Hi, next year's big toy is a remote-controlled triceratops that walks forwards and backwards and fires three darts from its back, one at a time. It's for children from five up. The head and tail should sway as it goes, the horns and spikes light up, it roars, and a button on the forehead starts a demo for the shop shelf. We're planning 100,000 a year. We own no factory. The contract maker has presses, a tool room, spray and pad printing, ultrasonic welding, an SMT line and hand assembly, and can buy in die castings, stampings, turned and sintered parts, springs, rubber, foam and sewn goods.

It ships ready to play, darts loaded, in a box 380 mm long, 170 wide and 230 high inside. Keep it under 750 g with cells. It runs on AA cells (14.5 x 50.5 mm) at 4.5 V, behind a door that needs a tool and whose screw can't get lost. I want at least 25 mm/s on a hard floor, either way, and darts that fly 2.5 m. No dart may carry more than 0.08 J or fit the small-parts cylinder (31.7 mm across, 57.1 mm at its deepest).

Children will be rough. Plan for a hand pushing down with 50 N on the back and 30 N on the head, and 50 N straight back into the launcher. They'll hold a leg while it walks and twist the head, the tail and anything else that turns, and nothing may break. Whatever they can grip has to stay on at a 90 N pull. We need to pay no more than about $11 a piece ex works, with the remote costed separately.

## Design

The box sets the scale. I make the animal 335 mm long, 145 mm over the spikes and 205 mm to the dart tips. For the drive I take the full 750 g, or 7.4 N. For the structure I add a hand on the middle of the back: half of its 50 N goes to the front, where one foot at a time may be down, so a front leg must take 25 + 7.4 = 32 N. A 30 N push on the head, which overhangs the feet, makes it 30 + 7.4 = 37 N.

**One motor for everything that sways**

Eight small servos, two per leg, would walk best, but at even a dollar each they eat most of the $11. Two walking motors would let it steer, at the price of a second gear train and motor bridge. The brief asks for forwards and backwards, so I take one motor and one crankshaft, and accept that it can't turn.

Each front leg hangs on a crank pin with 4 mm throw and slides on a fixed guide pin 23 mm above the shaft. The ankle lies 69 mm below that guide, so the foot swings 2 x 4 x 69/23 = 24 mm and lifts 8 mm. The two cranks stand half a turn apart. A side bar from each crank pin rocks the rear leg about its hip through a 28 mm arm, about 8 degrees each way.

Ratchet wheels under the feet would give the surest step, but only in one direction. Instead the front feet have soft tyres fixed on their hubs, and the rear tyres roll freely. The front foot that is down pushes, and when the crank reverses, so does the toy. The front ankles are free pivots, so the soles stay flat.

Carrying all the weight on one crank pin takes 7.4 N x 4 mm = 30 mN m. With push and friction I allow 60. A 130-size motor rated 12,500 rpm at 6 V runs at about 9,400 on 4.5 V. A crown gear and three spur stages give 3 x 3.6 x 3.6 x 3.33 = 130:1, so the crank turns at 72 rpm unloaded. If the train loses half, the motor must give 0.93 mN m. It makes 4.6 mN m per ampere and draws 0.75 A stalled, so it has 3.4. Under full load that leaves about 52 rpm, and 48 mm a turn gives 42 mm/s before slip. A worm would save gears, but at about 30% efficiency it would ask 1.5 mN m and cost more speed.

When a child holds a leg, something must give before the teeth do. A spring presses the last gear onto a disc on the shaft, and six 45-degree dogs pass the torque. The spring presses with about 14 N at 5.8 mm radius, which with friction slips near 0.11 N m. That is 11 N on the last mesh. Over 2.8 mm of face at module 0.5 and a form factor of 0.3 it makes 26 MPa, which acetal takes. At mid-stroke the held foot feels about 9 N fore and aft, or 27 N up and down, and more near the ends of the stroke.

The gears are moulded acetal, three of them on 2 mm steel pins, with no ball bearings: cheap, and good enough at these speeds. The case is PA6, because it is greased and grease can crack ABS. The crankshaft is 3 mm hexagon steel, since it alone keeps the two cranks in line.

**Head and tail**

Two flat sliders ride on eccentrics of the cranks, 1.75 mm off centre. One swings the neck through a 10 mm horn, about 10 degrees each way. The other swings the tail through a 6.75 mm horn, about 15 degrees. Each fork sits on a springy arm, so a twisted head bends the arm until the torso stops it. Three more tail joints are loose and follow, 8 degrees each way.

The head hangs on an acetal tongue from the neck tube. With 30 N at the beak, 102 mm from the tongue's root, the moment is 3.1 N m. A flat strip 12 x 2.6 mm would see over 200 MPa. A rib on top, 11 mm high overall, brings it to about 40. The jaw is screwed to the tongue and its arms are clamped to the face, so no glue carries the head.

**Three darts, one trigger**

Three fixed tubes would each need a release of their own. A revolving barrel needs one gear motor and one fixed cam, which trips each dart's catch as it comes round. At 22 rpm a third of a turn takes 0.9 s, and a lever switch stops it after each shot. The child cocks each spring by loading the dart, so the motor doesn't have to.

The dart weighs about 1.5 g. To fly 2.5 m from this height at 32 degrees it needs about 5 m/s, or 19 mJ. The spring gives 0.23 N/mm and is pressed 18.8 mm when loaded, 2.2 mm when the dart leaves, so it yields 0.5 x 0.23 x (18.8² - 2.2²) = 40 mJ. That leaves half for friction and still can't reach 0.08 J. The dart is 68.6 mm long, more than the 65 mm diagonal of the small-parts cylinder. It is polypropylene, to keep it light.

A hand pushing into the barrel would load the motor shaft. So the breech meets a bulkhead in the housing after about 0.3 mm, while it has 0.5 mm to go before it touches the wheel on the shaft. A notched wheel with three spring fingers lets the barrel slip when it is twisted.

**Shells, lamps and supply**

At 100,000 a year every plastic piece is injection moulded. Torso, legs, feet and launcher are ABS halves parted on their middle planes, with walls of 1.6 to 1.8 mm and about 1 degree of draft, so most tools open straight. ABS bonds well and comes in colours, so I need no paint: knee bands, claws and scaly patches are pieces of their own colour.

Horns and spikes are clear polycarbonate, hollow, and lit from one board in the head, except the nose horn, which has a wired LED of its own. The spikes have flanges trapped between the face and the frill's back, because a glued spike would depend on every bond. Legs are screwed onto square stubs from behind.

Three AA cells lie side by side low in the belly, toward the rear hips, because the head overhangs the front feet. The door has a tongue and a captive M2.5 screw in a brass insert. Motors, speaker, switches, pins and screws are bought standard parts.

Five leads plug into the main board. The launcher's plug has five ways with the middle one empty, so it can't be swapped with the head's four-way plug. The head's wires pass near the neck axis, with a loop in the skull.

**Putting it together**

Gearbox, tail, launcher, belly and head are built apart. Tail, gearbox, neck, board and launcher go into the left torso half. The right linkage and the belly follow, and the leads are plugged in while the side is open. Then the right half closes it, the legs go on, then the head, and the darts, cells and door come last. For service, the legs and head come off by their own screws, and six screws free the right half.

**Check**

- Box: met, 335 x 145 x 205 mm in 380 x 170 x 230.
- Mass: met by estimate, 645 g with cells; to be weighed.
- 4.5 V from AA cells, and the door: met, by 3 x 1.5 V and a screw whose 2.5 mm thread can't drop out of the door's 2 mm hole.
- 25 mm/s either way: to be tested. The 42 mm/s above allows no slip or sagging cells, and the two directions may differ.
- 2.5 m flight: to be tested, also after months in the box, as the loaded catches may creep.
- 0.08 J: met, 40 mJ at most. Small-parts cylinder: met for the dart.
- 50 N on the back: to be tested. The crank pin sees only about 7 MPa, but the leg's sideways tilt on its lever isn't worked out, and must be before release.
- 30 N on the head: to be tested. The tongue's 40 MPa is under acetal's yield of about 65, but leaves out the notch at its root, and the neck's ABS bearings each take about 137 N. I still owe both stresses.
- 50 N into the launcher: to be tested on the 1.3 mm bulkhead, once its bending is calculated.
- Held legs, twisted head, tail and barrel: each has a clutch or a spring; to be tested. Ankles and loose tail joints have only stops, which need a strength sum.
- 90 N pull: to be tested, above all on the bonded horns, patches and caps, whose bond areas must be checked first.
- $11: not costed; that takes quotes for moulds, parts and labour. One walking motor, plain bearings, unpainted coloured mouldings and standard bought parts serve it.
- Lights, roar, demo button and remote control: not yet shown to work. Speaker, button and nose LED are drawn, but both boards are bare; circuits and software are to come.

The weak spots are mine. It can't steer and may drift on a long walk. The barrel's clutch slips at 0.11 N m and the drive may need 0.1, so that margin is thin: I have to work out the cam's drag and, if need be, stiffen the fingers. And there are many moulds to pay off.

design.py (build123d, millimetres) builds the pieces and their assembly, and ends with product, the parts list, where each made piece names the folder of its shop programs. Part 1 of 4:

FILE: design.py
"""Remote-controlled walking triceratops with a dart launcher. It faces -x; its left side is -y."""

import functools
import math
from bisect import bisect
from itertools import accumulate

from build123d import *
from build123d.topology import SkipClean


# ---------------------------------------------------------------- mouldings and their screws
WALL = 1.8  # torso, belly and head
THIN = 1.6  # legs, tail, launcher and gearbox
DRAFT, SLIGHT, SHUT_OFF = 1, 0.6, 3  # on walls; on ribs, bosses and bores; on the edges of openings, where steel shuts on steel
COVE = WALL / 2  # radius of the inside corners of torso and belly
GATE_SINK = 0.6  # room for the stub of a gate, where another piece bears or passes
PLAY = 0.25  # on the diameter of a moulded pivot
BOND = 0.05  # cement line
GROOVE_W, GROOVE_DEPTH = 0.8, 0.45  # panel lines
LEAD = 0.4  # chamfer that leads a peg into its hole
BIG, SMALL = 2.6, 2.2  # pan-head tapping screws
SCREW_LENGTH = {BIG: 8, SMALL: 6.5}
SCREW_HEAD = {BIG: (4.9, 2.15), SMALL: (4.2, 1.8)}
PILOT = {BIG: 2.1, SMALL: 1.75}
BOSS = {BIG: 5.4, SMALL: 4.6}
SEAT = 1.6  # plastic under a screw's head
COLLAR_D, COLLAR_LENGTH = 8, 6  # washer-head tapping screws of the big size, which keep links on their pins
PIN_D, PIN_LENGTH = 2, 20  # ISO 2338 pins for gears and rollers

# ---------------------------------------------------------------- walking drive, in the side view (x, z)
CRANK = (-22, 70)
THROW, ECCENTRIC, ECCENTRIC_D, JOURNAL_D, CRANK_PIN_D, CRANK_WEB_D, EYE_R = 4, 1.75, 12.6, 9, 6, 16.6, 5.2
TAIL_PHASE = 60  # of the right eccentric; the left one lies opposite its crank pin
SHAFT_AF, SHAFT_LENGTH, SHAFT_LEAD = 3, 31.6, 0.2
GUIDE, LINK_GUIDE, CASE_PEG = (-22, 93), (20, 93), (66, 75)
GUIDE_D, GUIDE_SHOULDER_D, CASE_PEG_D = 4, 7, 4
CASE_PEG_FLOAT = 0.4  # each way in the torso's slot, which points at the guide pin and takes up unequal shrinkage
REAR_HIP, ROCKER_ARM, ROCKER_LEAN, ROCKER_JOURNAL_D = (52, 78), 28, 26, 11.6
CARRIER_STUB, STUB, STUB_BORE, STUB_END = 9, 7.6, 5.1, 3.5  # the square stub that carries a leg: its place above the crank pin, side, bore, and reach past the leg's seam
CASE_Y, LINK_Y, WEB_Y, BAR_Y, LEVER_Y = 11.5, (11.8, 14.2), (14.5, 17.2), (17.5, 19.9), (20.2, 23.2)  # layers from the middle plane outward
FLANK_Y, FLOAT, HIP_WINDOW = 28.5, 0.1, 7.4  # the flank; end play of gears and levers; half the opening, whose edges stop a front leg that is forced
MODULE, SHIFT, BACKLASH, GEAR_PLAY, JOURNAL_PLAY = 0.5, 0.3, 0.1, 0.1, 0.15  # with all play taken up, the contact ratios stay over 1.1
MOTOR_TEETH, CROWN_TEETH, SECOND_TEETH, THIRD_TEETH, OUTPUT_TEETH = 10, (30, 10), (36, 10), (36, 12), 40  # wheel, pinion
GEAR_RISE = 35  # of the line from the crankshaft to the third gear
CROWN_Y, SECOND_Y, THIRD_Y, OUTPUT_Y = (-6, -4.9, -3.4, 5.2, 8.4), (2.3, 5.5, 8.1), (-1.6, 2.5, 5.1, 8.4), (-1.4, 1.4, 8.65)  # faces along y
JOURNAL_END, KNURL = 9.4, (0.6, 5.8)  # the crankshaft's knurls, from each end
CLUTCH_Y, DOGS, DOG_HEIGHT, DOG_R = (-JOURNAL_END, -3.5, -1.9), 6, 0.5, (4.6, 7)
GATE_PIP, CLUTCH_RECESS_D = (3.2, 1.8), 8.8  # place and size of the pip on which the output gear is gated; the clutch disc's room for it
MOTOR_D, MOTOR_FLATS, MOTOR_LENGTH, MOTOR_SHAFT, MOTOR_BOSS_D, PINION_LENGTH = 20.1, 15.1, 25, 9, 6.1, 5  # 130 motor
CASE_OUTLINE = [(*CRANK, 13), (-3, 60.5, -5), (58, 69, 3.5), (*CASE_PEG, 5), (61, 84.5, 5), (31, 93.5, -4), (*LINK_GUIDE, 5), (*GUIDE, 5.5)]
CASE_SCREWS = [(-6, 93.4), (60.5, 84.2)]
NECK_FINGER, PRONG_T = [(-35, 59.5, 2.2), (-38, 89, 1.1)], 2  # root and tip of the neck link's spring finger
NECK_HORN, TAIL_HORN, HORN_PEG_D, NECK_FORK_Z, TAIL_FORK_Z = 10, 6.75, 3, 89, 73
SPRINGS = {  # wire, outside diameter, active coils, free and fitted length
    "clutch": (0.65, 6.7, 3.5, 13.8, 8), "dart": (0.45, 5.6, 13, 28, 9.2), "cell": (0.5, 5.2, 4, 8.5, 4.7)}

# ---------------------------------------------------------------- torso and belly
SEAM_Z = 68
TORSO_ROWS = [(-46, 56, 96, 13), (-42, 47, 105, 22), (-34, 38, 114, 29), (-20, 29, 122, 33), (0, 23, 127, 36), (20, 22, 128, 36), (40, 25, 124, 35), (60, 30, 117, 32), (75, 37, 108, 28), (88, 44, 98, 23), (101, 51, 88, 19.4)]  # x, low, top, half width
TORSO_FULLNESS = 2.5
HIP_RECESSES = [[(-39, 60, 10), (-11, 60, 10), (-22.5, 81, 18.5), (-27, 80, 18.5)], [(30, 60, 10), (62, 60, 10), (50, 85, 20), (41.5, 86, 18.5)]]
TORSO_GILLS = [((66, 110), (73, 106)), ((63, 106), (70, 102)), ((52, 112), (57, 108)), ((49, 111), (54, 107))]
GILL_W, GILL_DEPTH, GILL_STEP = 1.3, 0.6, 13  # the top gill ends on a step so far from the spine, and leaves no thin lip
PEDESTAL_TOP, PEDESTAL_HALF = 142, 17
PEDESTAL_FACETS = [((0, PEDESTAL_TOP, 0), (0, 1, 0.02)), ((0, 0, PEDESTAL_HALF), (0, 0, 1)), ((10.5, 142, 0), (-1, 0.3, 0.05)), ((20, 125, 17), (-0.45, 0.3, 0.85)), ((12, 135, 8), (-1, 0.25, 1)),
                   ((43, 142, 0), (1, 0.9, 0.02)), ((62, 122, 0), (1, 0.15, 0.05)), ((58, 124, 15), (1, 0.3, 1)), ((0, 108, 0), (0, -1, 0))]  # a point and the outward normal of each
PEDESTAL_DISC, PEDESTAL_GILLS = (38, 132, 3.6), [((45.5 + 2 * k, 135 - 2.4 * k), (44 + 2 * k, 132 - 2.4 * k)) for k in range(3)]
PEDESTAL_SEAMS = [[(40, 130.5), (52.8, 125.5), (56, 122.5)], [(43.5, 138), (49.5, 132.8)]]
TENON_X, TENON_HALF = (19, 35), 6  # the launcher's foot in the pedestal
WIRE_WAY, WIRE_SLANT = (53.8, 130), 42  # through the back of the pedestal into the launcher
TORSO_SCREWS = [(-29, 107), (13, 130), (51, 119), (80, 93)]
BOARD, BOARD_SIZE, BOARD_HOLES, BOARD_Y, BOARD_T = (15.5, 110), (63, 21), [(-27.5, -6), (27.5, 6)], -7.6, 1.2
NECK_TUBE_D, NECK_HUB, NECK_TONGUE, NECK_SCREWS = 7, (76, 97), (-61, 83, 12, 2.6), [(-47, 0), (-57, 0)]  # tongue: tip, underside, width, thickness
SHELF = 2.3  # of the bearings of neck and tail
NECK_RIB, NECK_WAY = (3, 11.2), 9.7  # the rib's width and height; half the opening, whose edges stop the head at 14 degrees
BELLY_ROWS = [(-46, 13, 9), (-42, 21.5, 17), (-34, 27.5, 24), (-20, 28.3, 29), (0, 28.3, 30.5), (20, 28.3, 30.5), (40, 28.3, 30.5), (60, 28.3, 29.5), (75, 27, 25), (88, 22.7, 21), (101, 19.2, 18)]  # x, half width, depth
BELLY_SCREWS = [(-35.5, 20.3), (78, 21.5)]  # and their mirror images
CELL_D, CELL_LENGTH, CELL_PITCH, CELL_Z = 14.3, 50.3, 14.8, 46.8  # IEC LR6
BAY_X, DOOR_Z, DOOR_T, DOOR_SCREW, DOOR_TONGUE = (2, 58), 39.1, 1.6, 64.5, 10
DOOR_THREAD, DOOR_SCREW_LENGTH, DOOR_WAIST, INSERT = 2.5, 10, (1.8, 5.6), (3.5, 4)  # a captive M2.5 screw, as IEC 62115 asks, and its brass insert: diameter and length
INSERT_Z = DOOR_Z - DOOR_T + DOOR_SCREW_LENGTH
CONTACT_T, CONTACT_W, CONTACT_FOOT = 0.5, 10, 7.5
TAB_W, TAB_BEND_AT, TAB_BEND_R, TAB_LEG = 3.6, 8.8, 0.4, 3.8  # a contact's tab, bent over on the bay's roof
TAB_END = TAB_BEND_AT + (TAB_BEND_R + CONTACT_T / 2) * math.pi / 2 + TAB_LEG  # before it is bent
CONTACT_LIP = 0.7  # less than the 1 mm pip of IEC LR6, so a plus pole reaches its contact and a minus pole doesn't
SPEAKER_AT, SPEAKER_D, SPEAKER_H = (-20, 0, 49), 28, 5
SWITCH_AT, SWITCH_EARS, SWITCH_TRAVEL, SWITCH_LEVER = (79, 0, 53), 15, 3, 11

# ---------------------------------------------------------------- legs, drawn as the left ones stand: height, front, back, half width, fullness
FRONT_LEG_Y, REAR_LEG_Y, PLATE, KNEE_GAP = 45, 46.5, 0.7, 0.7
FRONT_LEG_ROWS = [(16, -53, -25, 14.5, 3.4), (26, -52, -24, 14.5, 3.4), (33, -48, -19.5, 14, 3.2), (40, -43, -15.5, 14, 3.2), (48, -41.5, -13, 14.3, 3.2), (57, -44.5, -12, 15.2, 3.2), (67, -46.5, -11, 15.5, 3.4), (80, -46, -11, 15.5, 3.4), (95, -43, -14, 14.5, 3.2)]
FRONT_GUARD_ROWS = [(21, -55.5, -30, 15.2, 4), (27, -55, -30, 15.2, 4), (32, -53.5, -30, 15.2, 4)]
FRONT_PLATES = [[(-55, 51, 2), (-42, 51, 2), (-40, 74, 3), (-42.5, 82, 5), (-55, 85, 2)], [(-23, 55, 2), (-5, 54, 2), (-5, 82, 2), (-15, 84, 3), (-23.5, 68, -3)]]
FRONT_RIBS = [((-14, z), (-7, z)) for z in (62, 65, 68)]
FRONT_KNEE, FRONT_ANKLE = (-36.5, 48.5), (-34, 24)
KNEES = {"front": ([(0, 0, 8.8), (-4.2, 0, 5)], 15.4, 12.3, -6, 0), "rear": ([(0, 0, 9.5), (-10.5, 0, 3.8)], 17.3, 14.2, -11.2, 30)}  # outline, half width, half width and front of the leg under it, slant
ANKLE_CHEEK = [(-15, 3.5, 3.5), (-4, -5, 7), (0, 0, 9.2)]
ANKLE_LUG, ANKLE_HALF, ANKLE_PEG_D, ANKLE_STOP = 6, 12, 4, (8, 215, 2.4)  # stop peg: radius, direction, diameter
FRONT_SCREWS, REAR_SCREWS = [(-36, 80), (-32, 37.5)], [(38, 86), (59, 46)]
THIGH_ROWS = [(41, 29.5, 52, 15.6, 3.4), (49, 26, 54, 16.1, 3.4), (60, 24, 57.5, 16.5, 3.4), (72, 24, 61, 16.5, 3.4), (84, 25, 63.5, 16.5, 3.3), (103, 27, 63, 15.8, 3)]
SHIN_ROWS = [(12, 52, 76, 13.5, 3.4), (22, 49, 76, 14, 3.4), (32, 47, 74, 14.2, 3.3), (44, 44, 71, 14.2, 3.2), (56, 41, 65, 14, 3), (68, 38, 56, 12.5, 3)]
REAR_GUARD_ROWS = [(18.5, 47, 72, 15.6, 3.8), (23, 46.5, 72, 15.6, 3.8), (28, 46, 72, 15.6, 3.8)]
REAR_PLATES = [[(15, 46, 2), (30, 46, 2), (33, 72, 3), (31, 87, 6), (15, 90, 2)], [(46, 58, 2), (68, 56, 2), (68, 76, 2), (55, 77, 2)]]
REAR_RIBS = [((x, 96 - k), (x + 1, 101 - k)) for k, x in enumerate((50, 53, 56))]
REAR_KNEE, REAR_ANKLE = (39, 50), (70, 26)
FRONT_TOE, REAR_TOE, REAR_FOOT_TILT = -55, 50.5, 5  # a foot is drawn from its toe on the floor
FOOT_OUTLINE, FOOT_HALF = [(2, 5.5, 2), (27, 5.5, 2), (26, 13, 3), (3, 13.5, 3)], 15.3
HEEL_OUTLINE, HEEL_HALF = [(15, 5.3, 2), (27.5, 5.3, 2), (27.5, 12.5, 2), (15, 9, 2)], 16.3
SOLE, CLAW_TONGUE = 3.5, (5.3, 7, 10, 9)  # underside, top, top of its flange, half width
CLAWS = [(-12.6, 11, 14), (-4.2, 13.5, 15.6), (4.2, 13.5, 15.6), (12.6, 11, 14)]  # across, length, height
CLAW_W = 7
ROLLER_D, ROLLER_HUB_D, ROLLER_W, TYRE_STRETCH = 14, 8.1, 13.6, 0.5
ROLLER_AT = {"front": 19.5, "rear": 11.5}  # the rear tyres roll; the front ones are fast and grip both ways, so the toy backs up when the crank does
FOOT_SCREW = {"front": (7.7, 9.8), "rear": (7, 18.5)}

# ---------------------------------------------------------------- tail, from its root pivot: x, half width, low, top
TAIL_X, TAIL_SEAM, TAIL_BEND, TAIL_POST = 93, 63, 8, 4.6
TAIL_EYE_R, TAIL_EYE_T, TAIL_DOWELS, DOWEL_D = 5.4, 3, [[6.5], [23], [39], [56, 70]], 2  # the dowels clock the halves of each link
TAIL_ROWS = [
    [(-5, 13.8, 55.5, 82), (0, 14.2, 54.5, 83), (10, 14, 54.5, 82.5), (20, 13.5, 54.5, 81.5)],
    [(20, 13, 55, 80.5), (28, 12.7, 55.2, 80), (36, 11.8, 55.6, 79.5)],
    [(36, 11.2, 56, 78.7), (44, 10.8, 56.4, 78.7), (53, 10, 56.8, 79.2)],
    [(53, 9.4, 57.6, 78.6), (64, 8.3, 58.2, 75), (74, 6.8, 58.8, 72.5), (84, 4.8, 59.3, 70.5)],
]
TAIL_FULLNESS, TAIL_DIMPLES = 2.5, [(14, 6), (29, 5), (44, 0), (65, 2.5), (74, 0)]  # x and distance from the spine
TIP_RISE, TAIL_PEG_D, TAIL_PEG_Z = 0.45, 4.4, (51.5, 54.2, 83.6, 86.5)

# ---------------------------------------------------------------- launcher: s back from the muzzle, h above its axis
MUZZLE, ELEVATION = (6, 175.5), 32
MUZZLE_OUTSIDE = [(0, 12.3), (0.2, 13.5), (1, 14.2), (4.4, 14.8), (4.9, 15.8), (6, 16.4), (9, 16.8), (9.6, 17.7), (11, 18.3), (19, 19.1), (19.6, 20.2), (21, 20.8), (27, 21.1), (27.6, 20), (27.9, 15)]
MUZZLE_INSIDE = [(4.4, 12.3), (4.6, 13.5), (6.6, 13.6), (7, 14.9), (9.8, 15.2), (11.6, 16.6), (20, 17.5), (22, 18.5), (27, 18.6), (27.4, 15)]
LAUNCHER_ROWS = [(23, -19.6, 19.6, 19.6, 2), (32, -20.8, 20, 21, 2.1), (45, -21, 19, 22, 2.4), (58, -18.8, 16.6, 20, 2.6), (73, -14, 11, 14.5, 2.6)]
SIGHT, SIGHT_HALF = [(15, 14.5, 2), (58, 9, 2), (55, 16, 3), (45, 20.5, 3), (31, 21.5, 3), (26, 19.8, 2.5)], 7.5
SIGHT_LUG, SIGHT_PANEL = [(34, 16, 3), (43, 13, 3), (41, 17.5, 3)], [(33, 24.2, 0.5), (43, 23.6, 0.5), (43, 26, 0.5), (33, 26, 0.5)]
SIDE_DISCS = [(41.5, -0.5, 6.5, 23.2), (34.5, -6, 3.6, 22.2)]  # s, h, radius, height
SIDE_PLATE = [(38, 3, 1), (66, 0.5, 1), (64, 13, 3), (36, 15, 2)]
LAUNCHER_SEAMS = [[(22, 13.5), (23, 11), (26, 6.8), (26, -8.4), (24.5, -10.5), (24.5, -17)], [(29, 12.2), (32.5, 10.8), (35.3, 6.6), (35.6, 1.5)], [(47, -2), (68, -4)]]
SIGHT_BOSS, LUG_PANEL = (33, 16.8, 3.2, 16.8), [(38.3, 15.3, 0.6), (43.3, 12.6, 0.6), (41.3, 18, 0.6), (38.3, 17.6, 0.6)]
MUZZLE_SLIT = [(12, 13), (13.2, 5), (11.4, 1.5), (11.4, -3), (13, -6), (13, -13)]
LAUNCHER_SCREWS = [(32, 20), (55, 11.5)]
TUBES, TUBE_R, TUBE_D, TUBE_BORE, SPRING_BORE = 3, 7.1, 9.2, 5.25, 6.1
TUBE_MOUTH, BARREL_DISC, SPRING_STOP = -4, (4.9, 6.5), 11  # along s
BARREL_FLANGE_R = 13.3
BREECH, BREECH_T, BREECH_PEG = (27, 38.2, 39.4, 42.1), 1.7, (5, 3.8)  # its front, the floor of its cups, their back, its thrust lands; the place and size of its pegs
DART_NOSE, DART_HEAD, DART_D, DART_NECK, DART_TAIL = -41, (17, 9.6), 5, (7, 10, 3.4), 27.6
PUSHER, PUSHER_DIMPLE = (5.85, 1.4), (3.2, 0.8)  # diameter and thickness of the disc between spring and dart; its room for the dart's gate
CATCH_AT, CATCH_W, CATCH_PEG_D, CATCH_TAIL, CATCH_LIFT = (28.2, 12.3), 3, 2, (39.2, 14.8), 6.5
CATCH_GAP = CATCH_W / 2 + 0.15  # half the slot in which a catch swings
CATCH_REST = (13.5, 1.6)  # place and size of the cross peg on which a catch rests when its tube is empty
CAM_AT, BULKHEAD, CHEEK_R, CHEEK_T = 37.8, (42.4, 43.9), 12.6, 1.4
RING_AT, RING_SEAT, RING_BORE, RING_CORD = 17, 13.8, 19, 1.5
GUN_MOTOR_AT, GUN_SHAFT, GUN_RIBS = 44, 10, (7.6, 16)  # the motor's face, its shaft, and its ribs behind that face
STAR_R, STAR_T, STAR_NOTCHES, STAR_HUB_D, STAR_DEPTH = 7.6, 2.2, 12, 5.4, 0.45  # the barrel's slip clutch
INDEX_PIVOT, INDEX_NOSE, INDEX_BED, INDEX_HALF = (53, 12.6), (40.5, 10.1), (11, 15.6), 2.4  # the switch that counts the shots, as (s, distance to the left of the axis)

# ---------------------------------------------------------------- head, about the upright neck axis
NECK_X, NECK_Z, NECK_R = -50, 88, 19
FRILL_X, FRILL_Z, FRILL_LEAN = -9, 108, 39
FRILL = Plane((FRILL_X, 0, FRILL_Z), x_dir=Vector(0, 0, 1).rotate(Axis.Y, FRILL_LEAN), z_dir=Vector(-1, 0, 0).rotate(Axis.Y, FRILL_LEAN))  # u up the frill, v across, w out of its front


def on_frill(x, y, z):
    """A point of the upright head as (u, v, w)."""
    return tuple(FRILL.to_local_coords(Vector(x, y, z)))


def step_along(point, angle, distance):
    return point[0] + distance * math.cos(math.radians(angle)), point[1] + distance * math.sin(math.radians(angle))


SPIKE_SIZES = {"long": (13, 18), "middle": (11, 15), "short": (9.5, 10)}  # base diameter, length
SPIKES = [((56, 0), 0, "long"), ((46, 31), 42, "long"), ((23, 51), 72, "long"), ((-2, 55), 106, "long"), ((-22, 45), 148, "middle"), ((-41, 35), 135, "short")]  # base on the rim, direction
MOUTH_LINE = [(-116, 80), (-107.5, 79), (-102.5, 84), (-85, 84), (-65, 79), (-40, 69.7)]  # x, z of the face's lower edge
MOUTH_ON_FRILL = [on_frill(x, 0, z) for x, z in MOUTH_LINE]

# The sculpted lumps of the head: from a centre with its three radii to another, and the width of the blend; a negative blend scoops.
FRILL_LUMPS = [  # in u, v, w
    ((10, 0, 0), (40, 52, 12), (10, 0, 0), (40, 52, 12), 1),
    ((-14, 0, 0), (33, 28, 16), (-14, 0, 0), (33, 28, 16), 6),
    ((-27, 17, 0), (13, 13, 15), (-37, 29, 0), (6, 6, 7), 6),  # cheek
    *[((*step_along(base, angle, -27), 0), (9, 9, 10.6), (*step_along(base, angle, -14.8), 0), (14, 14, 10), 1.6) for base, angle, _ in SPIKES[:4]],  # a lobe under each long spike
    ((-5, 34.5, 0), (14, 14, 9.6), (-14, 40, 0), (8.9, 8.9, 7.3), 2.5),
]
SKULL_LUMPS = [  # in x, y, z
    ((-88, 0, 80), (16, 14.5, 30), (-88, 0, 80), (16, 14.5, 30), 1),  # beak
    ((-96, 0, 94), (12, 10, 18), (-96, 0, 94), (12, 10, 18), 8),
    ((-102, 0, 88), (6.5, 4, 15), (-102, 0, 88), (6.5, 4, 15), 8),
    ((-86, 0, 99), (14, 8.5, 16), (-54, 0, 100), (17, 16.5, 18), 2),  # snout
    ((-46, 0, 102), (18, 18, 20), (-24, 0, 104), (16, 23, 18), 8),  # skull
    ((-70, 0, 76), (12, 15, 20), (-50, 0, 74), (13, 22, 24), 6),  # upper jaw
    ((-43, 16, 97), (7, 6, 7), (-42, 24, 76), (7, 6, 6), 9),  # cheek ridge
    ((-81, 0, 109), (9, 7, 8), (-86, 0, 112), (7.5, 7.5, 6.5), 4),  # bed of the nose horn
    ((-36, 9, 109), (11, 11, 11), (-50, 12.5, 119), (8, 8, 7.5), 8),  # bed of the brow horn
    ((-71, 8, 111), (3, 3, 3), (-55, 16.5, 116), (3.5, 3.5, 3.5), 5),  # brow
    ((-55, 16.5, 116), (3, 3, 3), (-47, 19, 111), (2.5, 2.5, 2.5), 3),
    ((-58, 12.5, 101), (10, 5, 9), (-58, 12.5, 101), (10, 5, 9), 3),  # under the eye
    ((-79, 8.5, 105), (4.5, 4, 4), (-77, 11, 99), (3, 3, 3), 2),  # nostril
    ((-92, 6, 88), (6, 5, 6), (-79, 12, 87), (5, 4.5, 5), 5),  # corner of the beak
    ((-87, 10.2, 105.5), (2.5, 2.5, 2.5), (-80, 12.4, 95), (2.5, 2.5, 2.5), -2),  # crease behind the beak
]
NAPE_LUMPS = [(a, (*p[:2], min(p[2], 8.5)), b, (*q[:2], min(q[2], 8.5)), blend) for a, p, b, q, blend in FRILL_LUMPS + [((-56, 0, 0), (20, 25, 7), (-40, 0, 0), (20, 29, 7), 3)]]  # the flatter back of the frill
# The loft's sections leave the middle plane at u, at an angle; so many lie between one row and the next.
FACE_FAN = [(-85, 90, 0), (-78, 90, 8), (-50, 95, 20), (-30, 105, 18), (-12, 120, 18), (-2, 124, 22), (4, 112, 14), (14, 85, 16), (30, 56, 16), (44, 38, 12), (51, 30, 6)]
FACE_ROOM_FAN = [(-78, 90, 0), (-50, 95, 14), (-30, 105, 10), (-12, 120, 10), (-2, 124, 12), (4, 112, 8), (14, 85, 10), (30, 56, 10), (44, 38, 7), (50, 30, 3)]
NAPE_FAN = [(-51, 90, 0), (-40, 97, 9), (-30, 105, 8), (-12, 120, 14), (-2, 124, 10), (4, 112, 9), (14, 85, 11), (30, 56, 11), (44, 38, 8), (50, 30, 4)]
HORNS = {  # seat (x, y, z) and its lean forward; rings as height, radius and bow forward
    "brow": ((-52, 13, 125), 36, [(0, 6.4, 0), (5, 6, 0.4), (10, 5.4, 1.3), (16, 4.7, 2.4), (22, 3.9, 3), (29, 3.1, 3), (35, 1.9, 3.2)]),
    "nose": ((-86.5, 0, 116.5), 27, [(0, 6.4, 0), (4, 5.6, 0), (10, 4.4, -0.4), (15, 3.2, -1), (18.5, 1.8, -1.5)])}
HORN_SEAT = (9.6, 2.4, 26)  # conical spigot: diameter, depth, half angle
PATCHES = {  # corners (u, v) of the scaly inlays, and the size of a scale
    "upper": ([(5, 7), (12, 5), (21, 6.5), (27, 11), (28, 15), (26, 22), (22.5, 29), (16, 31.5), (8, 25), (2, 15), (2, 9.5)], 5.5),
    "middle": ([(-11, 25), (-5, 25), (0.4, 29.5), (2, 36.5), (-2.3, 41.3), (-7.8, 42.7), (-12, 38), (-15, 32.6), (-14.2, 27.5)], 4.2),
    "cheek": ([(106, -36.6), (102, -33.4), (96, -31.6), (91.5, -31.8), (90.2, -34.6), (92.2, -37.4), (98, -38), (104, -38.8)], 2.8)}  # the last as (z, x) on the side of the skull
INLAY_DEPTH, INLAY_PROUD, SCALE_PROUD, INLAY_LEDGE = 0.5, 0.6, 0.3, 1.5
GATE_STEM_D = 1.8  # under the middle of each inlay and eye, in the opening of its bed
EYE = [(-68, 109.5), (-62, 105), (-56, 104.5), (-52, 107.5), (-51, 111), (-54, 112.5), (-61, 112)]  # x, z
NOSTRIL = [(-77.5, 105.5), (-79.6, 103), (-80, 99), (-78.6, 96), (-77.8, 99.5), (-76.2, 103)]
CAP, CAP_OUTLINE, CAP_Y, CAP_SLANT, CAP_TAPER = (-71, 82), [(0, 0, 8.4), (-11, 0, 3.6)], (10.5, 19.3), 8, 13
BUTTON_AT, BUTTON_OUTLINE, BUTTON_W = 1, [(0, -1.2, 4.4), (0, 1.2, 4.4)], (10.1, 11.8, 27)  # its flange's underside, the seat over the flange, its crown
BUTTON_PLAY = 0.4  # under that seat, so that it never holds the switch down
BROW_CORE, BROW_CORE_W = [(-27.8, 11.4, 2), (-25.6, 11.8, 2)], 44.6  # the hollow under each brow
FOREHEAD_HOLE = (-25, 0, 3)
HEAD_SCREWS, CHIN_SCREW = [(37, 15), (9, 42)], (-42, 19.5)  # and their mirror images
LAMP_BOARD, LAMP_BOARD_SIZE, LAMP_BOARD_W, LAMP_SCREW, BROW_SCREW = (9, 0), (38, 54), 2.7, (16, 0), (-6, 16)
LAMP_SCREWS, LONG_SCREW = [LAMP_SCREW, BROW_SCREW, (BROW_SCREW[0], -BROW_SCREW[1])], 9.5
JAW_WEB, JAW_WEB_Y = [(-60.5, 60), (-60, 75), (-51, 83.5)], (12.6, 14)  # x, z of the webs that brace the jaw's arms
LED_D, LED_FLANGE = 5, (5.8, 1)  # the lamp in the nose horn
JAW_ROWS = [(-96, 7.5, 14.5), (-90, 10.5, 16), (-83, 12.8, 17), (-74, 14.5, 17.6), (-64, 16.8, 18), (-54, 21.3, 18), (-46, 27.6, 17), (-40, 29.4, 14)]  # x, half width, depth under its datum
JAW_DATUM, LIP_LINE = 80, [(-99, 71.5), (-82, 73.5), (-72, 78)]
TONGUE_OUTLINE, TONGUE_Z, TONGUE_PEG = [(-86, 0, 5), (-69, -4, 5), (-69, 4, 5)], 68.6, (-76, 0)

# ---------------------------------------------------------------- where the linkage stands: left crank forward, right crank back
LEFT, RIGHT = -1, 1


def direction(a, b):
    return math.degrees(math.atan2(b[1] - a[1], b[0] - a[0]))


def turned(point, angle, about=(0, 0)):
    return step_along(about, direction(about, point) + angle, math.dist(about, point[:2])) + tuple(point[2:])


def rocker_angle(pin):
    """The direction of the rocker's arm when the side bar hangs on that crank pin."""
    span = math.dist(REAR_HIP, pin)
    return direction(REAR_HIP, pin) % 360 - math.degrees(math.acos((ROCKER_ARM ** 2 + span ** 2 - BAR_LENGTH ** 2) / (2 * ROCKER_ARM * span)))


BAR_LENGTH = round(math.dist(CRANK, step_along(REAR_HIP, 90 + ROCKER_LEAN, ROCKER_ARM)))
CRANK_PIN = {side: (CRANK[0] + side * THROW, CRANK[1]) for side in (LEFT, RIGHT)}
CARRIER_ANGLE = {side: direction(pin, GUIDE) for side, pin in CRANK_PIN.items()}
ROCKER_ANGLE = {side: rocker_angle(pin) for side, pin in CRANK_PIN.items()}
ROCKER_PIN = {side: step_along(REAR_HIP, angle, ROCKER_ARM) for side, angle in ROCKER_ANGLE.items()}
FRONT_HIP = step_along(CRANK_PIN[LEFT], CARRIER_ANGLE[LEFT], CARRIER_STUB)
FRONT_SWING = CARRIER_ANGLE[RIGHT] - CARRIER_ANGLE[LEFT]
NECK_SHIFT, TAIL_SHIFT = ECCENTRIC, ECCENTRIC * math.cos(math.radians(TAIL_PHASE))  # of the two sliding links
NECK_YAW, TAIL_YAW = math.degrees(math.asin(NECK_SHIFT / NECK_HORN)), -math.degrees(math.asin(TAIL_SHIFT / TAIL_HORN))
THIRD_AT = step_along(CRANK, GEAR_RISE, MODULE * (OUTPUT_TEETH + THIRD_TEETH[1]) / 2)
SECOND_AT = step_along(THIRD_AT, 0, MODULE * (THIRD_TEETH[0] + SECOND_TEETH[1]) / 2)
CROWN_AT = step_along(SECOND_AT, 0, MODULE * (SECOND_TEETH[0] + CROWN_TEETH[1]) / 2)
PINION_X = CROWN_AT[0] + MODULE * CROWN_TEETH[0] / 2 - PINION_LENGTH / 2
MOTOR_X = PINION_X + MOTOR_SHAFT


def meshed(angle, teeth, mate, toward):
    """How a gear of mate teeth, lying in the direction toward, stands when it meshes with this one."""
    return toward + 180 - 180 / mate - (angle - toward) * teeth / mate


THIRD_TURN = meshed(0, OUTPUT_TEETH, THIRD_TEETH[1], GEAR_RISE)
SECOND_TURN = meshed(THIRD_TURN, THIRD_TEETH[0], SECOND_TEETH[1], 0)
CROWN_TURN = meshed(SECOND_TURN, SECOND_TEETH[0], CROWN_TEETH[1], 0)
PINION_TURN = CROWN_TURN * CROWN_TEETH[0] / MOTOR_TEETH


# ================================================================ drafted and lofted forms
def peg(at, z0, z1, d, draft=SLIGHT):
    """A round post of diameter d at z0 that narrows toward z1, or widens if draft is negative."""
    plane, height = Plane((at[0], at[1], z0), x_dir=(1, 0.3, 0), z_dir=(0, 0, z1 - z0)), abs(z1 - z0)
    return Solid.make_cone(d / 2, d / 2 - height * math.tan(math.radians(draft)), height, plane) if draft else Solid.make_cylinder(d / 2, height, plane)


def dowel(at, z0, z1, d, draft=SLIGHT):
    """A peg with a chamfered tip."""
    solid = peg(at, z0, z1, d, draft)
    return solid.chamfer(LEAD, None, solid.faces().sort_by(Axis.Z)[-1 if z1 > z0 else 0].edges())


def mouth(at, z, d, way):
    """The chamfer of a bore of diameter d that starts at z and runs up (way 1) or down (way -1)."""
    return peg(at, z - way * 0.1, z + way * (LEAD + 0.1), d + 2 * LEAD + 0.2, 45)


def cross_hole(x0, x1, d):
    return Solid.make_cylinder(d / 2, x1 - x0, Plane((x0, 0, 0), x_dir=(0, 0, -1), z_dir=(1, 0, 0)))


def belt(circles, z=0.0, grow=0.0):
    """The outline that runs anticlockwise round circles (x, y, r); a negative radius is a hollow corner."""
    if len(circles) == 1:
        return Wire.make_circle(circles[0][2] + grow, Plane((*circles[0][:2], z), x_dir=(1, 0.3, 0), z_dir=(0, 0, 1)))
    on = lambda circle, angle: Vector(*step_along(circle, angle, circle[2] + grow), z)
    pairs, edges = list(zip(circles, circles[1:] + circles[:1])), []
    normals = [direction(a, b) - math.degrees(math.acos((a[2] - b[2]) / math.dist(a[:2], b[:2]))) for a, b in pairs]
    for k, (a, b) in enumerate(pairs):
        arc = (normals[k] - normals[k - 1]) % 360 - 360 * (a[2] < 0)
        edges += [Edge.make_three_point_arc(*(on(a, normals[k - 1] + arc * t) for t in (0, 0.5, 1))), Edge.make_line(on(a, normals[k]), on(b, normals[k]))]
    return Wire(edges)


def oblong(x0, x1, y0, y1, r=0.5):
    return [(x0 + r, y0 + r, r), (x1 - r, y0 + r, r), (x1 - r, y1 - r, r), (x0 + r, y1 - r, r)]


def stroke(a, b, width):
    return [(*a, width / 2), (*b, width / 2)]


def moved(circles, to, angle=0):
    return [(x + to[0], y + to[1], r) for x, y, r in (turned(circle, angle) for circle in circles)]


def block(circles, z0, z1, grow=0.0, draft=DRAFT, edge=0.0):
    """A drafted extrusion of a belt from z0 to z1, whose far edge may be rounded."""
    if draft:
        solid = Solid.make_loft([belt(circles, z0, grow), belt(circles, z1, grow - abs(z1 - z0) * math.tan(math.radians(draft)))], True)
    else:
        solid = Solid.extrude(Face(belt(circles, z0, grow)), (0, 0, z1 - z0))
    return solid.fillet(edge, solid.faces().sort_by(Axis.Z)[-1 if z1 > z0 else 0].edges()) if edge else solid


def grooves(lines, z0, z1, *under):
    """Panel lines as seen along Z, which end on the solids that lie under the skin."""
    cuts = [block(stroke(a, b, GROOVE_W), z0, z1, draft=-SLIGHT) for line in lines for a, b in zip(line, line[1:])]
    return cuts[0].fuse(*cuts[1:]).cut(*under)


def prism(points, z0, z1, plane=Plane.XY):
    return Solid.extrude(plane * Face(Wire.make_polygon([(x, y, z0) for x, y in points])), plane.z_dir * (z1 - z0))


def brick(x0, x1, y0, y1, z0, z1):
    return Solid.make_box(x1 - x0, y1 - y0, z1 - z0, Plane((x0, y0, z0)))


def hewn(solid, facets, inset=0.0):
    """The solid cut back to facets, each a point and an outward normal."""
    for point, normal in facets:
        solid = solid.split(Plane(Vector(point) - Vector(normal).normalized() * inset, z_dir=normal), Keep.BOTTOM)
    return solid


def above(solid, z=0.0):
    return hewn(solid, [((0, 0, z), (0, 0, -1))])


def foot_of(inset):
    """A shell's outside stands on its parting; its room reaches through it."""
    return -1.0 if inset > 0 else 0.0


def mound(circles, height, inset=0.0, edge=2.0):
    """A drafted, round-edged form on the parting, or the room in it."""
    return block(circles, foot_of(inset), height - inset, -inset, 0.7, max(edge - inset, 0.1) * (edge > inset + 0.2))


def arch(x, y0, y1, top, n, foot, slope):
    """A section across X from y0 to y1, standing on foot. n is its fullness: 2 an ellipse, 4 nearly square."""
    y, half, high = (y0 + y1) / 2, (y1 - y0) / 2, top - foot
    lean, turns = min(slope * high, 0.6 * half), [k * math.pi / 400 for k in range(401)]
    rise = [abs(math.sin(t)) ** (2 / n) if 0 < k < 400 else 0 for k, t in enumerate(turns)]
    fine = [(y + (half - lean * r) * math.copysign(abs(math.cos(t)) ** (2 / n), math.cos(t)), foot + high * r) for t, r in zip(turns, rise)]
    run = [0, *accumulate(math.dist(a, b) for a, b in zip(fine, fine[1:]))]
    spots = [(bisect(run, s := run[-1] * k / 12) - 1, s) for k in range(1, 12)]
    points = [fine[0], *([a + (b - a) * (s - run[i]) / (run[i + 1] - run[i]) for a, b in zip(fine[i], fine[i + 1])] for i, s in spots), fine[-1]]
    ways = [Vector(0, -lean, way * high).normalized() * (run[-1] / 12) for way in (1, -1)]
    return Wire([Edge.make_spline([Vector(x, *p) for p in points], ways, parameters=list(range(13)), scale=False), Edge.make_line((x, y0, foot), (x, y1, foot))])


def closed(row, depth, edge_only):
    """Rows that close an end over depth, as a dome or with a rounded edge."""
    x, y0, y1, top, n = row
    half = (y1 - y0) / 2
    shrink = lambda size, f: abs(depth) * (1 - f) if edge_only else size * (1 - f)
    return [(x + depth * (1 - math.sqrt(1 - f * f)), y0 + shrink(half, f), y1 - shrink(half, f), top - shrink(top, f), n) for f in (0.15, 0.3, 0.45, 0.6, 0.72, 0.84, 0.93, 0.98, 1)]


def even(rows, count=26):
    """Rows at steps that shorten toward the ends, on curves that pass through the given ones and never overshoot them."""
    steps = [math.hypot(b[0] - a[0], max(abs(v - u) for u, v in zip(a[1:4], b[1:4]))) for a, b in zip(rows, rows[1:])]
    rates = [[(v - u) / h for u, v in zip(a, b)] for a, b, h in zip(rows, rows[1:], steps)]
    slopes, out = [rates[0], *([2 * p * q / (p + q) if p * q > 0 else 0 for p, q in zip(a, b)] for a, b in zip(rates, rates[1:])), rates[-1]], []
    for i in range(count):
        s, k = sum(steps) * (i / (count - 1) - 0.08 * math.sin(2 * math.pi * i / (count - 1))), 0
        while k < len(steps) - 1 and s > steps[k]:
            s, k = s - steps[k], k + 1
        t, h = s / steps[k], steps[k]
        out.append([(1 + 2 * t) * (1 - t) ** 2 * a + t * (1 - t) ** 2 * h * p + t * t * (3 - 2 * t) * b + t * t * (t - 1) * h * q for a, b, p, q in zip(rows[k], rows[k + 1], slopes[k], slopes[k + 1])])
    return out


def body(rows, inset=0.0, start=None, end=None, rise=0.0, edge_only=False):
    """Half of a smooth solid on +Z, lofted through rows (x, y0, y1, top, n), or the room inset in it. start and end round it off over that depth;
    0 is a square wall, and None an open end, which the room runs past. The parting climbs by rise along X."""
    slope = lambda k, i: (rows[min(k + 1, len(rows) - 1)][i] - rows[max(k - 1, 0)][i]) / (rows[min(k + 1, len(rows) - 1)][0] - rows[max(k - 1, 0)][0])
    laid = [(r[0], *(r[i] + inset * math.hypot(1, slope(k, i)) * (1 if i == 1 else -1) for i in (1, 2, 3)), r[4]) for k, r in enumerate(rows)]
    for way, depth in ((1, start), (-1, end)):
        first, *rest = laid[::way]
        first = (first[0] + way * (-max(inset, 0) if depth is None else inset), *first[1:])
        laid = ((closed(first, way * max(depth - inset, 1), edge_only) if depth else [first]) + rest)[::way]
    laid, foot = even(laid), foot_of(inset)
    near = [(laid[max(k - 1, 0)], laid[min(k + 1, len(laid) - 1)]) for k in range(len(laid))]
    steep = [min(math.hypot(1, max(abs(b[1] - a[1]), abs(b[2] - a[2])) / (b[0] - a[0])), 4) for a, b in near]
    leans = [DRAFT * math.cos(math.pi * k / (len(laid) - 1)) for k in range(len(laid))]  # so that the end walls have draft
    wires = [Pos(r[0], 0, rise * (r[0] - rows[0][0])) * Rot(0, lean, 0) * arch(0, *r[1:], foot - 0.4, math.tan(math.radians(1.5)) * s) for r, s, lean in zip(laid, steep, leans)]
    return hewn(Solid.make_loft(wires), [((rows[0][0], 0, foot), (rise, 0, -1))])


def upright(rows, inset=0.0, start=None, end=None, edge_only=False):
    """A body whose rows (height, front, back, half width, n) run up the side view."""
    return body([(z, -back, -front, half, n) for z, front, back, half, n in rows], inset, start, end, edge_only=edge_only).rotate(Axis.Z, 90)


def lathe(profile, axis=Axis.Z):
    """A solid of revolution from points (along the axis, radius), closed to the axis."""
    points = [(profile[0][0], 0), *[p for p in profile if p[1]], (profile[-1][0], 0)]
    return Solid.revolve(Face(Wire.make_polygon([(r, 0, a) if axis == Axis.Z else (a, 0, -r) for a, r in points])), 360, axis)


# ================================================================ screw bosses
def well_d(size):
    return SCREW_HEAD[size][0] + 0.5


def pilot(at, size, face=0.0):
    return peg(at, face - 7, face + SCREW_LENGTH[size] + 0.5, PILOT[size] + 0.2, SLIGHT)


def nut_boss(at, size, z0=-2, z1=45):
    """The tube that a tapping screw bites into; it is taken out of a shell's room."""
    return peg(at, z0, z1, BOSS[size], -SLIGHT) - pilot(at, size, max(z0, 0))


def spigot(at, size, length):
    """The end of a nut boss, which reaches over the parting into the other half."""
    return dowel(at, 0.5, -length, BOSS[size], 0) - pilot(at, size)


def well_boss(at, size, z0=-2, z1=45):
    return peg(at, z0, z1, well_d(size) + 2.7, -SLIGHT)


def well(at, size, face):
    """The counterbore and the hole of a screw whose boss meets its nut at the height face."""
    return [peg(at, face + SEAT, face + 50, well_d(size), -SLIGHT), peg(at, face - 3, face + SEAT + 1, size + 0.3, 0)]


NEST = 1.2


def closing(points, size, head):
    """The bosses that screw two halves together: what the room loses, what is added and what is cut."""
    if head:
        return [well_boss(p, size) for p in points], [], [cut for p in points for cut in (*well(p, size, NEST), peg(p, -1, NEST, BOSS[size] + 0.15, 0))]
    return [nut_boss(p, size) for p in points], [spigot(p, size, NEST) for p in points], []


def pivot_post(at, eye, head):
    """A screw boss that is also the pin of an eye of that thickness. Its end nests in the half with the screw's head."""
    if head:
        return [well_boss(at, SMALL, 0.2)], [], [*well(at, SMALL, NEST + 0.2), peg(at, -1, NEST + 0.2, BOSS[SMALL] + 0.15, 0)]
    ribs = [block(stroke(step_along(at, turn, 3.6), step_along(at, turn, -3.6), 1), eye + 0.2, 45, draft=-SLIGHT) for turn in (0, 90)]  # their ends are the eye's shoulder
    return [*ribs, peg(at, -2, 45, BOSS[SMALL] - 0.05, -SLIGHT)], [dowel(at, 0.5, -NEST - 0.2, BOSS[SMALL], 0)], [pilot(at, SMALL)]


def roots(room, *walls):
    """The edges along which these walls meet each other and the curved vault of a room."""
    vault = room.faces().filter_by(GeomType.BSPLINE).edges()
    return [edge for edge in room.edges() if edge.center().Z > 0 and (edge in vault) + sum(wall.distance_to(edge @ 0.5) < 0.01 for wall in walls) > 1]


def shell(skin, wall, *features, coves=()):
    """A skin less its room. Each feature names what the room loses, what is added and what is cut. The roots of the walls in coves are rounded."""
    bosses, added, cuts = ([shape for feature in features for shape in feature[k]] for k in range(3))
    with BuildPart() as room:
        add(skin(wall))
        if bosses:
            add(bosses, mode=Mode.SUBTRACT)
        if coves:
            fillet(roots(room.part, *coves), wall / 2)
    with BuildPart() as half:
        add(skin(0))
        add(room.part, mode=Mode.SUBTRACT)
        if added:
            add(added)
        if cuts:
            add(cuts, mode=Mode.SUBTRACT)
    return half.part


def opposite(part, plane=Plane.XY):
    with BuildPart() as image:
        add(part)
        mirror(about=plane, mode=Mode.REPLACE)
    return image.part


def blended(total, lumps, x, y, z):
    """A distance from the surface after these lumps are blended on; they are mirrored about y = 0."""
    y = math.hypot(y, 0.5)
    for (ax, ay, az), (ar, at, ah), (bx, by, bz), (br, bt, bh), blend in lumps:
        dx, dy, dz, px, py, pz = bx - ax, by - ay, bz - az, x - ax, y - ay, z - az
        k = min(max((px * dx + py * dy + pz * dz) / (dx * dx + dy * dy + dz * dz or 1), 0), 1)
        r, t, h = ar + (br - ar) * k, at + (bt - at) * k, ah + (bh - ah) * k
        px, py, pz = (px - dx * k) / r, (py - dy * k) / t, (pz - dz * k) / h
        size = math.hypot(px, py, pz)
        away = math.copysign(size, blend) * (size - 1) / (math.hypot(px / r, py / t, pz / h) or 1)
        total = (min if blend > 0 else max)(total, away) - max(1 - abs((total - away) / blend), 0) ** 3 * blend / 6
    return total


def face_clay(u, v, w):
    c, s = math.cos(math.radians(FRILL_LEAN)), math.sin(math.radians(FRILL_LEAN))
    x, z = FRILL_X + u * s - w * c, FRILL_Z + u * c + w * s
    return blended(blended(1000, FRILL_LUMPS, u, v, w), SKULL_LUMPS, x, v, z)


def nape_clay(u, v, w):
    return blended(1000, NAPE_LUMPS, u, v, w)


def crossing(f, low, high, rounds=7):
    """Where the rising function f passes zero between low and high; the nearer end if it doesn't."""
    a, b = f(low), f(high)
    if a >= 0 or b <= 0:
        return low if a >= 0 else high
    for k in range(rounds):
        at = (low + high) / 2 if k < rounds - 3 else low + (high - low) * a / (a - b)
        value = f(at)
        low, a, high, b = (at, value, high, b) if value < 0 else (low, a, at, value)
    return low + (high - low) * a / (a - b)


def clay_height(clay, u, v, inset=0.0):
    """The height of the sculpted front, or of a level inset under it."""
    w = 80
    while (away := clay(u, v, w) + inset) > 0 and w > 0:
        w -= min(max(away * 0.8, 0.5), 4)
    return crossing(lambda h: clay(u, v, h) + inset, w, w + 4)


def clay_section(clay, u, angle, inset, floor, past, step=0.8):
    """The line, in (distance, height), of a section from the middle plane at u outward at that angle and down to the floor."""
    c, s = math.cos(math.radians(angle)), math.sin(math.radians(angle))
    line, way = [(-past, clay_height(clay, u - past * c, -past * s, inset))], 0
    below = lambda r, w: min(floor(u + r * c), line[0][1]) - 1 - w
    while below(*line[-1]) < 0:
        r, w = line[-1]
        ahead = lambda a: clay(u + (r + step * math.cos(a)) * c, (r + step * math.cos(a)) * s, w + step * math.sin(a)) + inset
        way = crossing(ahead, max(way - 1.2, math.radians(-120)), min(way + 1.2, 1.4))
        line.append((r + step * math.cos(way), w + step * math.sin(way)))
    last = below(*line[-2]) / (below(*line[-2]) - below(*line[-1]))
    if inset:  # the core has draft everywhere
        for k in range(len(line) - 2, 0, -1):
            line[k] = (min(line[k][0], line[k + 1][0] - 0.06 * abs(line[k][1] - line[k + 1][1])), line[k][1])
    else:  # and so has the rim
        for k in range(2, len(line)):
            if line[k][1] < 8 and line[k][0] > 8:
                line[k] = (max(line[k][0], line[k - 1][0] + 0.06 * abs(line[k][1] - line[k - 1][1])), line[k][1])
    return line, len(line) - 2 + last


def smoothed(points, passes=1):
    for _ in range(passes):
        points = [points[0], *(tuple((a + 2 * b + c) / 4 for a, b, c in zip(*points[k:k + 3])) for k in range(len(points) - 2)), points[-1]]
    return points


def clay_grid(clay, fan, count, inset, floor, past):
    """The points of the sections that the fan lays out."""
    fan = smoothed([(a + (b - a) * k / n, p + (q - p) * k / n) for (a, p, _), (b, q, n) in zip(fan, fan[1:]) for k in range(n)] + [fan[-1][:2]], 6)
    lines, rows = [clay_section(clay, u, angle, inset, floor, past) for u, angle in fan], []
    for (line, length), (mean,) in zip(lines, smoothed([(length,) for _, length in lines], 30)):
        spots = [(mean := min(mean, 1.15 * length)) * t + (length - mean) * t ** 4 for t in (i / (count - 1) for i in range(count))]
        rows.append([[a + (b - a) * (at - int(at)) for a, b in zip(line[int(at)], line[int(at) + 1])] for at in spots])
    rows = zip(*(smoothed(column) for column in zip(*rows)))
    return [[(*step_along((u, 0), angle, r), w) for r, w in row] for (u, angle), row in zip(fan, rows)]


def face_floor(u):
    """The parting under the face: the mouth line, then the frill's rim."""
    k = min(max(bisect([p[0] for p in MOUTH_ON_FRILL], u), 1), len(MOUTH_LINE) - 1)
    (a, _, low), (b, _, high) = MOUTH_ON_FRILL[k - 1], MOUTH_ON_FRILL[k]
    return max(low + (high - low) * (u - a) / (b - a), 0)


def clay_loft(clay, fan, count, inset, floor, past, foot=-4):
    """The half of the sculpted body on +v, lofted through its sections, which start a little past the middle plane."""
    wires = []
    for row in clay_grid(clay, fan, count, inset, floor, past):
        corners = [row[-1], (*row[-1][:2], foot), (*row[0][:2], foot), row[0]]
        wires.append(Wire([Edge.make_spline([Vector(p) for p in row], parameters=list(range(count))), *(Edge.make_line(a, b) for a, b in zip(corners, corners[1:]))]))
    return Solid.make_loft(wires)


# ================================================================ torso and belly
def seam_cut():
    """All that lies under the torso's lower edge, which has draft."""
    return block(oblong(-80, 130, 0, SEAM_Z), -2, 50, draft=-SLIGHT)


@functools.cache
def torso_body(inset):
    return body([(*row, TORSO_FULLNESS) for row in TORSO_ROWS], inset, start=0)

def pedestal(inset):
    solid = hewn(brick(-20, 90, 90, 160, foot_of(inset), 30), PEDESTAL_FACETS, inset)
    return solid.fillet(COVE, [edge for edge in solid.edges() if edge.center().Z > 0 and edge.center().Y > BOARD[1]]) if inset == WALL else solid


def hip_recess(outline, inset):
    solid = block(outline, FLANK_Y - inset, 45, inset, -8)
    return solid.fillet(COVE + inset, solid.faces().sort_by(Axis.Z)[0].edges())


def gills():
    (start, end), r = TORSO_GILLS[0], GILL_W / 2
    top = block(moved(oblong(-r, math.dist(start, end) + r, -r, 3 * r, r), start, direction(start, end)), GILL_STEP, 40, draft=-1)
    return [cut - torso_body(GILL_DEPTH) for cut in (top, *(block(stroke(a, b, GILL_W), 5, 40, draft=-1) for a, b in TORSO_GILLS[1:]))]


@functools.cache
def torso_skin(inset):
    """Half of the torso with its neck ball and pedestal: X along the body, Y up, Z outward."""
    with BuildPart() as skin:
        add(torso_body(inset))
        add(above(Pos(NECK_X, NECK_Z) * Solid.make_sphere(NECK_R - inset, Plane((0, 0, 0), x_dir=(0, 0, -1), z_dir=(1, 0, 0))), foot_of(inset)))
        if not inset:
            fillet([edge for edge in skin.faces().filter_by(GeomType.SPHERE).edges() if edge.center().Z > 1], COVE)
        add(pedestal(inset))
        recesses = [hip_recess(outline, inset) for outline in HIP_RECESSES]
        add(recesses, mode=Mode.SUBTRACT)
        if inset == WALL:
            split(bisect_by=Plane((0, SEAM_Z - 3, 0), z_dir=(0, 1, 0)))
            fillet([edge for edge in roots(skin.part, *recesses) if edge.center().Z > FLANK_Y], COVE)
        if not inset:
            add(grooves(PEDESTAL_SEAMS, 13, 20, pedestal(GROOVE_DEPTH)), mode=Mode.SUBTRACT)
            add(block([PEDESTAL_DISC], PEDESTAL_HALF - 1.5, PEDESTAL_HALF + 1.2, edge=0.6))
            add(gills(), mode=Mode.SUBTRACT)
            add([block(stroke(a, b, 1.2), PEDESTAL_HALF - 0.5, 20, draft=0) for a, b in PEDESTAL_GILLS], mode=Mode.SUBTRACT)
    return skin.part


def wire_way():
    return block(moved(oblong(-3.2, 3.2, -1.6, 1.6), WIRE_WAY, WIRE_SLANT), -1, 2)


def torso_notches():
    """The openings in the rim for the launcher's wires, the neck's tongue and the launcher's foot."""
    neck = block(oblong(NECK_X - 25, NECK_X - 11, NECK_TONGUE[1] - 0.8, NECK_TONGUE[1] + NECK_RIB[1] + 0.6), NECK_WAY, -1, draft=-SHUT_OFF)
    return [wire_way(), neck, block(oblong(TENON_X[0] - 0.1, TENON_X[1] + 0.1, PEDESTAL_TOP - 4, PEDESTAL_TOP + 3), TENON_HALF + 0.1, -1, draft=-SHUT_OFF)]


def coved_boss(at, z0, z1, d):
    """A boss that hangs from a flat wall at z1, with a rounded root."""
    solid = peg(at, z0, z1, d, -SLIGHT) + peg(at, z1, z1 + COVE, d + 3 * COVE, 0)
    return solid.fillet(COVE, solid.faces().filter_by(GeomType.CONE).edges().sort_by(Axis.Z)[-1:])


def upright_hole(x, z0, z1, d, out=0.0):
    return Solid.make_cylinder(d / 2, z1 - z0, Plane((x, z0, out), x_dir=(0, 0, -1), z_dir=(0, 1, 0)))


@functools.cache
def torso_half(side):
    face = LEVER_Y[1] + FLOAT
    inner = FLANK_Y - WALL
    slot = stroke(*(step_along(CASE_PEG, direction(GUIDE, CASE_PEG), way * CASE_PEG_FLOAT) for way in (-1, 1)), CASE_PEG_D + 0.15)
    shelves = [(NECK_X, NECK_HUB[0] - 0.2 - SHELF, NECK_TUBE_D), (NECK_X, NECK_HUB[1] + 0.2, NECK_TUBE_D), (TAIL_X, TAIL_PEG_Z[2] + 0.3, TAIL_PEG_D)]
    bearings = [block(oblong(x - 6, x + 6, z, z + SHELF, 0.3), -2, 20, draft=-SLIGHT) - upright_hole(x, z - 1, z + SHELF + 1, d + PLAY) for x, z, d in shelves]
    mounts = [coved_boss(GUIDE, face, inner, GUIDE_D + 3.6) - peg(GUIDE, 0, inner, GUIDE_D + 0.15, 0), coved_boss(REAR_HIP, face, inner, ROCKER_JOURNAL_D + 3.6),
              block(slot, CASE_Y + 0.1, 35, 1.3, -SLIGHT) - block(slot, CASE_Y, 35, draft=SLIGHT)]
    lugs = [block(oblong(x - 2.7, x + 2.7, SEAM_Z - 2, SEAM_Z + 8), y - 2.8, 35, draft=-1) for x, y in BELLY_SCREWS]
    ledge = block(oblong(-20, 40, SEAM_Z - 5, SEAM_Z + WALL), inner + 0.3, 40, draft=-1)
    board = [nut_boss((BOARD[0] + x, BOARD[1] + z), SMALL, -BOARD_Y) for x, z in BOARD_HOLES if side == LEFT]
    window = block(oblong(CRANK[0] - HIP_WINDOW, CRANK[0] + HIP_WINDOW, SEAM_Z - 5, CRANK[1] + CARRIER_STUB + THROW + 5.2, 1.5), inner - 1, 35, draft=0)
    cuts = [seam_cut(), window, peg(REAR_HIP, face - 1, 35, ROCKER_JOURNAL_D + PLAY, -SLIGHT), *torso_notches(), *(upright_hole(x, SEAM_Z - 1, SEAM_Z + 9, PILOT[BIG], y) for x, y in BELLY_SCREWS)]
    cuts += [mouth(GUIDE, face, GUIDE_D + 0.15, 1), mouth(REAR_HIP, face, ROCKER_JOURNAL_D + PLAY, 1), block(slot, CASE_Y, CASE_Y + LEAD + 0.2, LEAD + 0.1, 45)]
    return shell(torso_skin, WALL, closing(TORSO_SCREWS, BIG, side == RIGHT), ([*bearings, *mounts, *lugs, ledge, *board], [], cuts))


def make_torso_left():
    return torso_half(LEFT)


def make_torso_right():
    return opposite(torso_half(RIGHT))


def depth(z):
    """The belly is drawn upside down from its rim."""
    return SEAM_Z - z


def bay(grow, length):
    """The cell bay's trough, or the wall round it."""
    r, x0, x1 = CELL_PITCH / 2 + grow, BAY_X[0] - length, BAY_X[1] + length
    section = [(-CELL_PITCH, depth(CELL_Z), r), (CELL_PITCH, depth(CELL_Z), r), (CELL_PITCH + 0.5, 45, r), (-CELL_PITCH - 0.5, 45, r)]
    trough = Plane.YZ * block(section, x0 - 2, x1 + 2, draft=0)
    return hewn(trough, [((x0, 0, depth(CELL_Z)), (-1, 0, -0.01)), ((x1, 0, depth(CELL_Z)), (1, 0, -0.01))])


HOOK_X = BAY_X[0] - WALL - 0.2  # the edge of the lip over the door's tongue
DOOR_OUTLINE = [(BAY_X[0] + 1, -21.3, 2), (BAY_X[1] + 1, -21.3, 2), (DOOR_SCREW, 0, 4.5), (BAY_X[1] + 1, 21.3, 2), (BAY_X[0] + 1, 21.3, 2)]
BELLY_HOLES = [(x, side * y) for x, y in BELLY_SCREWS for side in (LEFT, RIGHT)]


@functools.cache
def belly_skin(inset):
    with BuildPart() as skin:
        add(body([(x, -half, half, deep, 3) for x, half, deep in BELLY_ROWS], inset, start=0))
        if inset:
            add(bay(inset - 0.2, inset), mode=Mode.SUBTRACT)
            add(block(moved(DOOR_OUTLINE, (3, 0)), depth(DOOR_Z) - inset, 40, 0.1, 0), mode=Mode.SUBTRACT)
        else:
            add(block(oblong(BAY_X[0] - 2.8, BAY_X[1] + 2.8, -24.6, 24.6, 3), 17, depth(DOOR_Z), draft=2))
            add(peg((DOOR_SCREW, 0), depth(DOOR_Z), depth(DOOR_Z) - 4, 2 * INSERT[0] + 0.5, -2))
            add(block(oblong(HOOK_X - 4.4, HOOK_X, -DOOR_TONGUE / 2 - 2, DOOR_TONGUE / 2 + 2), depth(DOOR_Z), depth(DOOR_Z) + DOOR_T + 1.4))
    return skin.part


CONTACTS = [(0, -CELL_PITCH, False), (0, CELL_PITCH / 2, True), (1, -CELL_PITCH / 2, True), (1, CELL_PITCH, False)]  # end of the bay, y, whether it bridges two cells


def belly_pockets():
    """What the cavity forms in the underside: the bay with its contact slots, the door's bed and the slot for its tongue."""
    top, pockets = depth(CELL_Z) - CONTACT_W / 2, [bay(0, -CONTACT_T - CONTACT_LIP), block(moved(DOOR_OUTLINE, (3, 0)), depth(DOOR_Z), 40, 0.3, -1) + block(DOOR_OUTLINE, depth(DOOR_Z), 40, 0.2, -1.5)]
    for end, y, bridge in CONTACTS:
        x, half, y = BAY_X[end] - CONTACT_T * end, (CONTACT_W + CELL_PITCH * bridge) / 2, -y
        slot = lambda x0, x1, half, z0, z1: block(oblong(x0, x1, y - half, y + half, 0.1), z0, z1, 0.05, -SLIGHT)
        pockets += [slot(x, x + CONTACT_T, half, top - 0.05, 40), slot(x + 0.2 - 2.4 * end, x + 2.7 - 2.4 * end, half - 1.2, top - 0.05, 40)]
        pockets.append(slot(x, x + CONTACT_T, TAB_W / 2, 8, top + 1))
    return [*pockets, brick(HOOK_X, BAY_X[0] + 3, -DOOR_TONGUE / 2 - 0.3, DOOR_TONGUE / 2 + 0.3, depth(DOOR_Z), 40)]


def door_hook():
    """The window under which the door's tongue hooks."""
    return block(oblong(HOOK_X - 2.6, HOOK_X + 0.02, -DOOR_TONGUE / 2 - 0.3, DOOR_TONGUE / 2 + 0.3, 0.1), depth(DOOR_Z) + DOOR_T + 0.1, depth(DOOR_Z) - 1, draft=0)
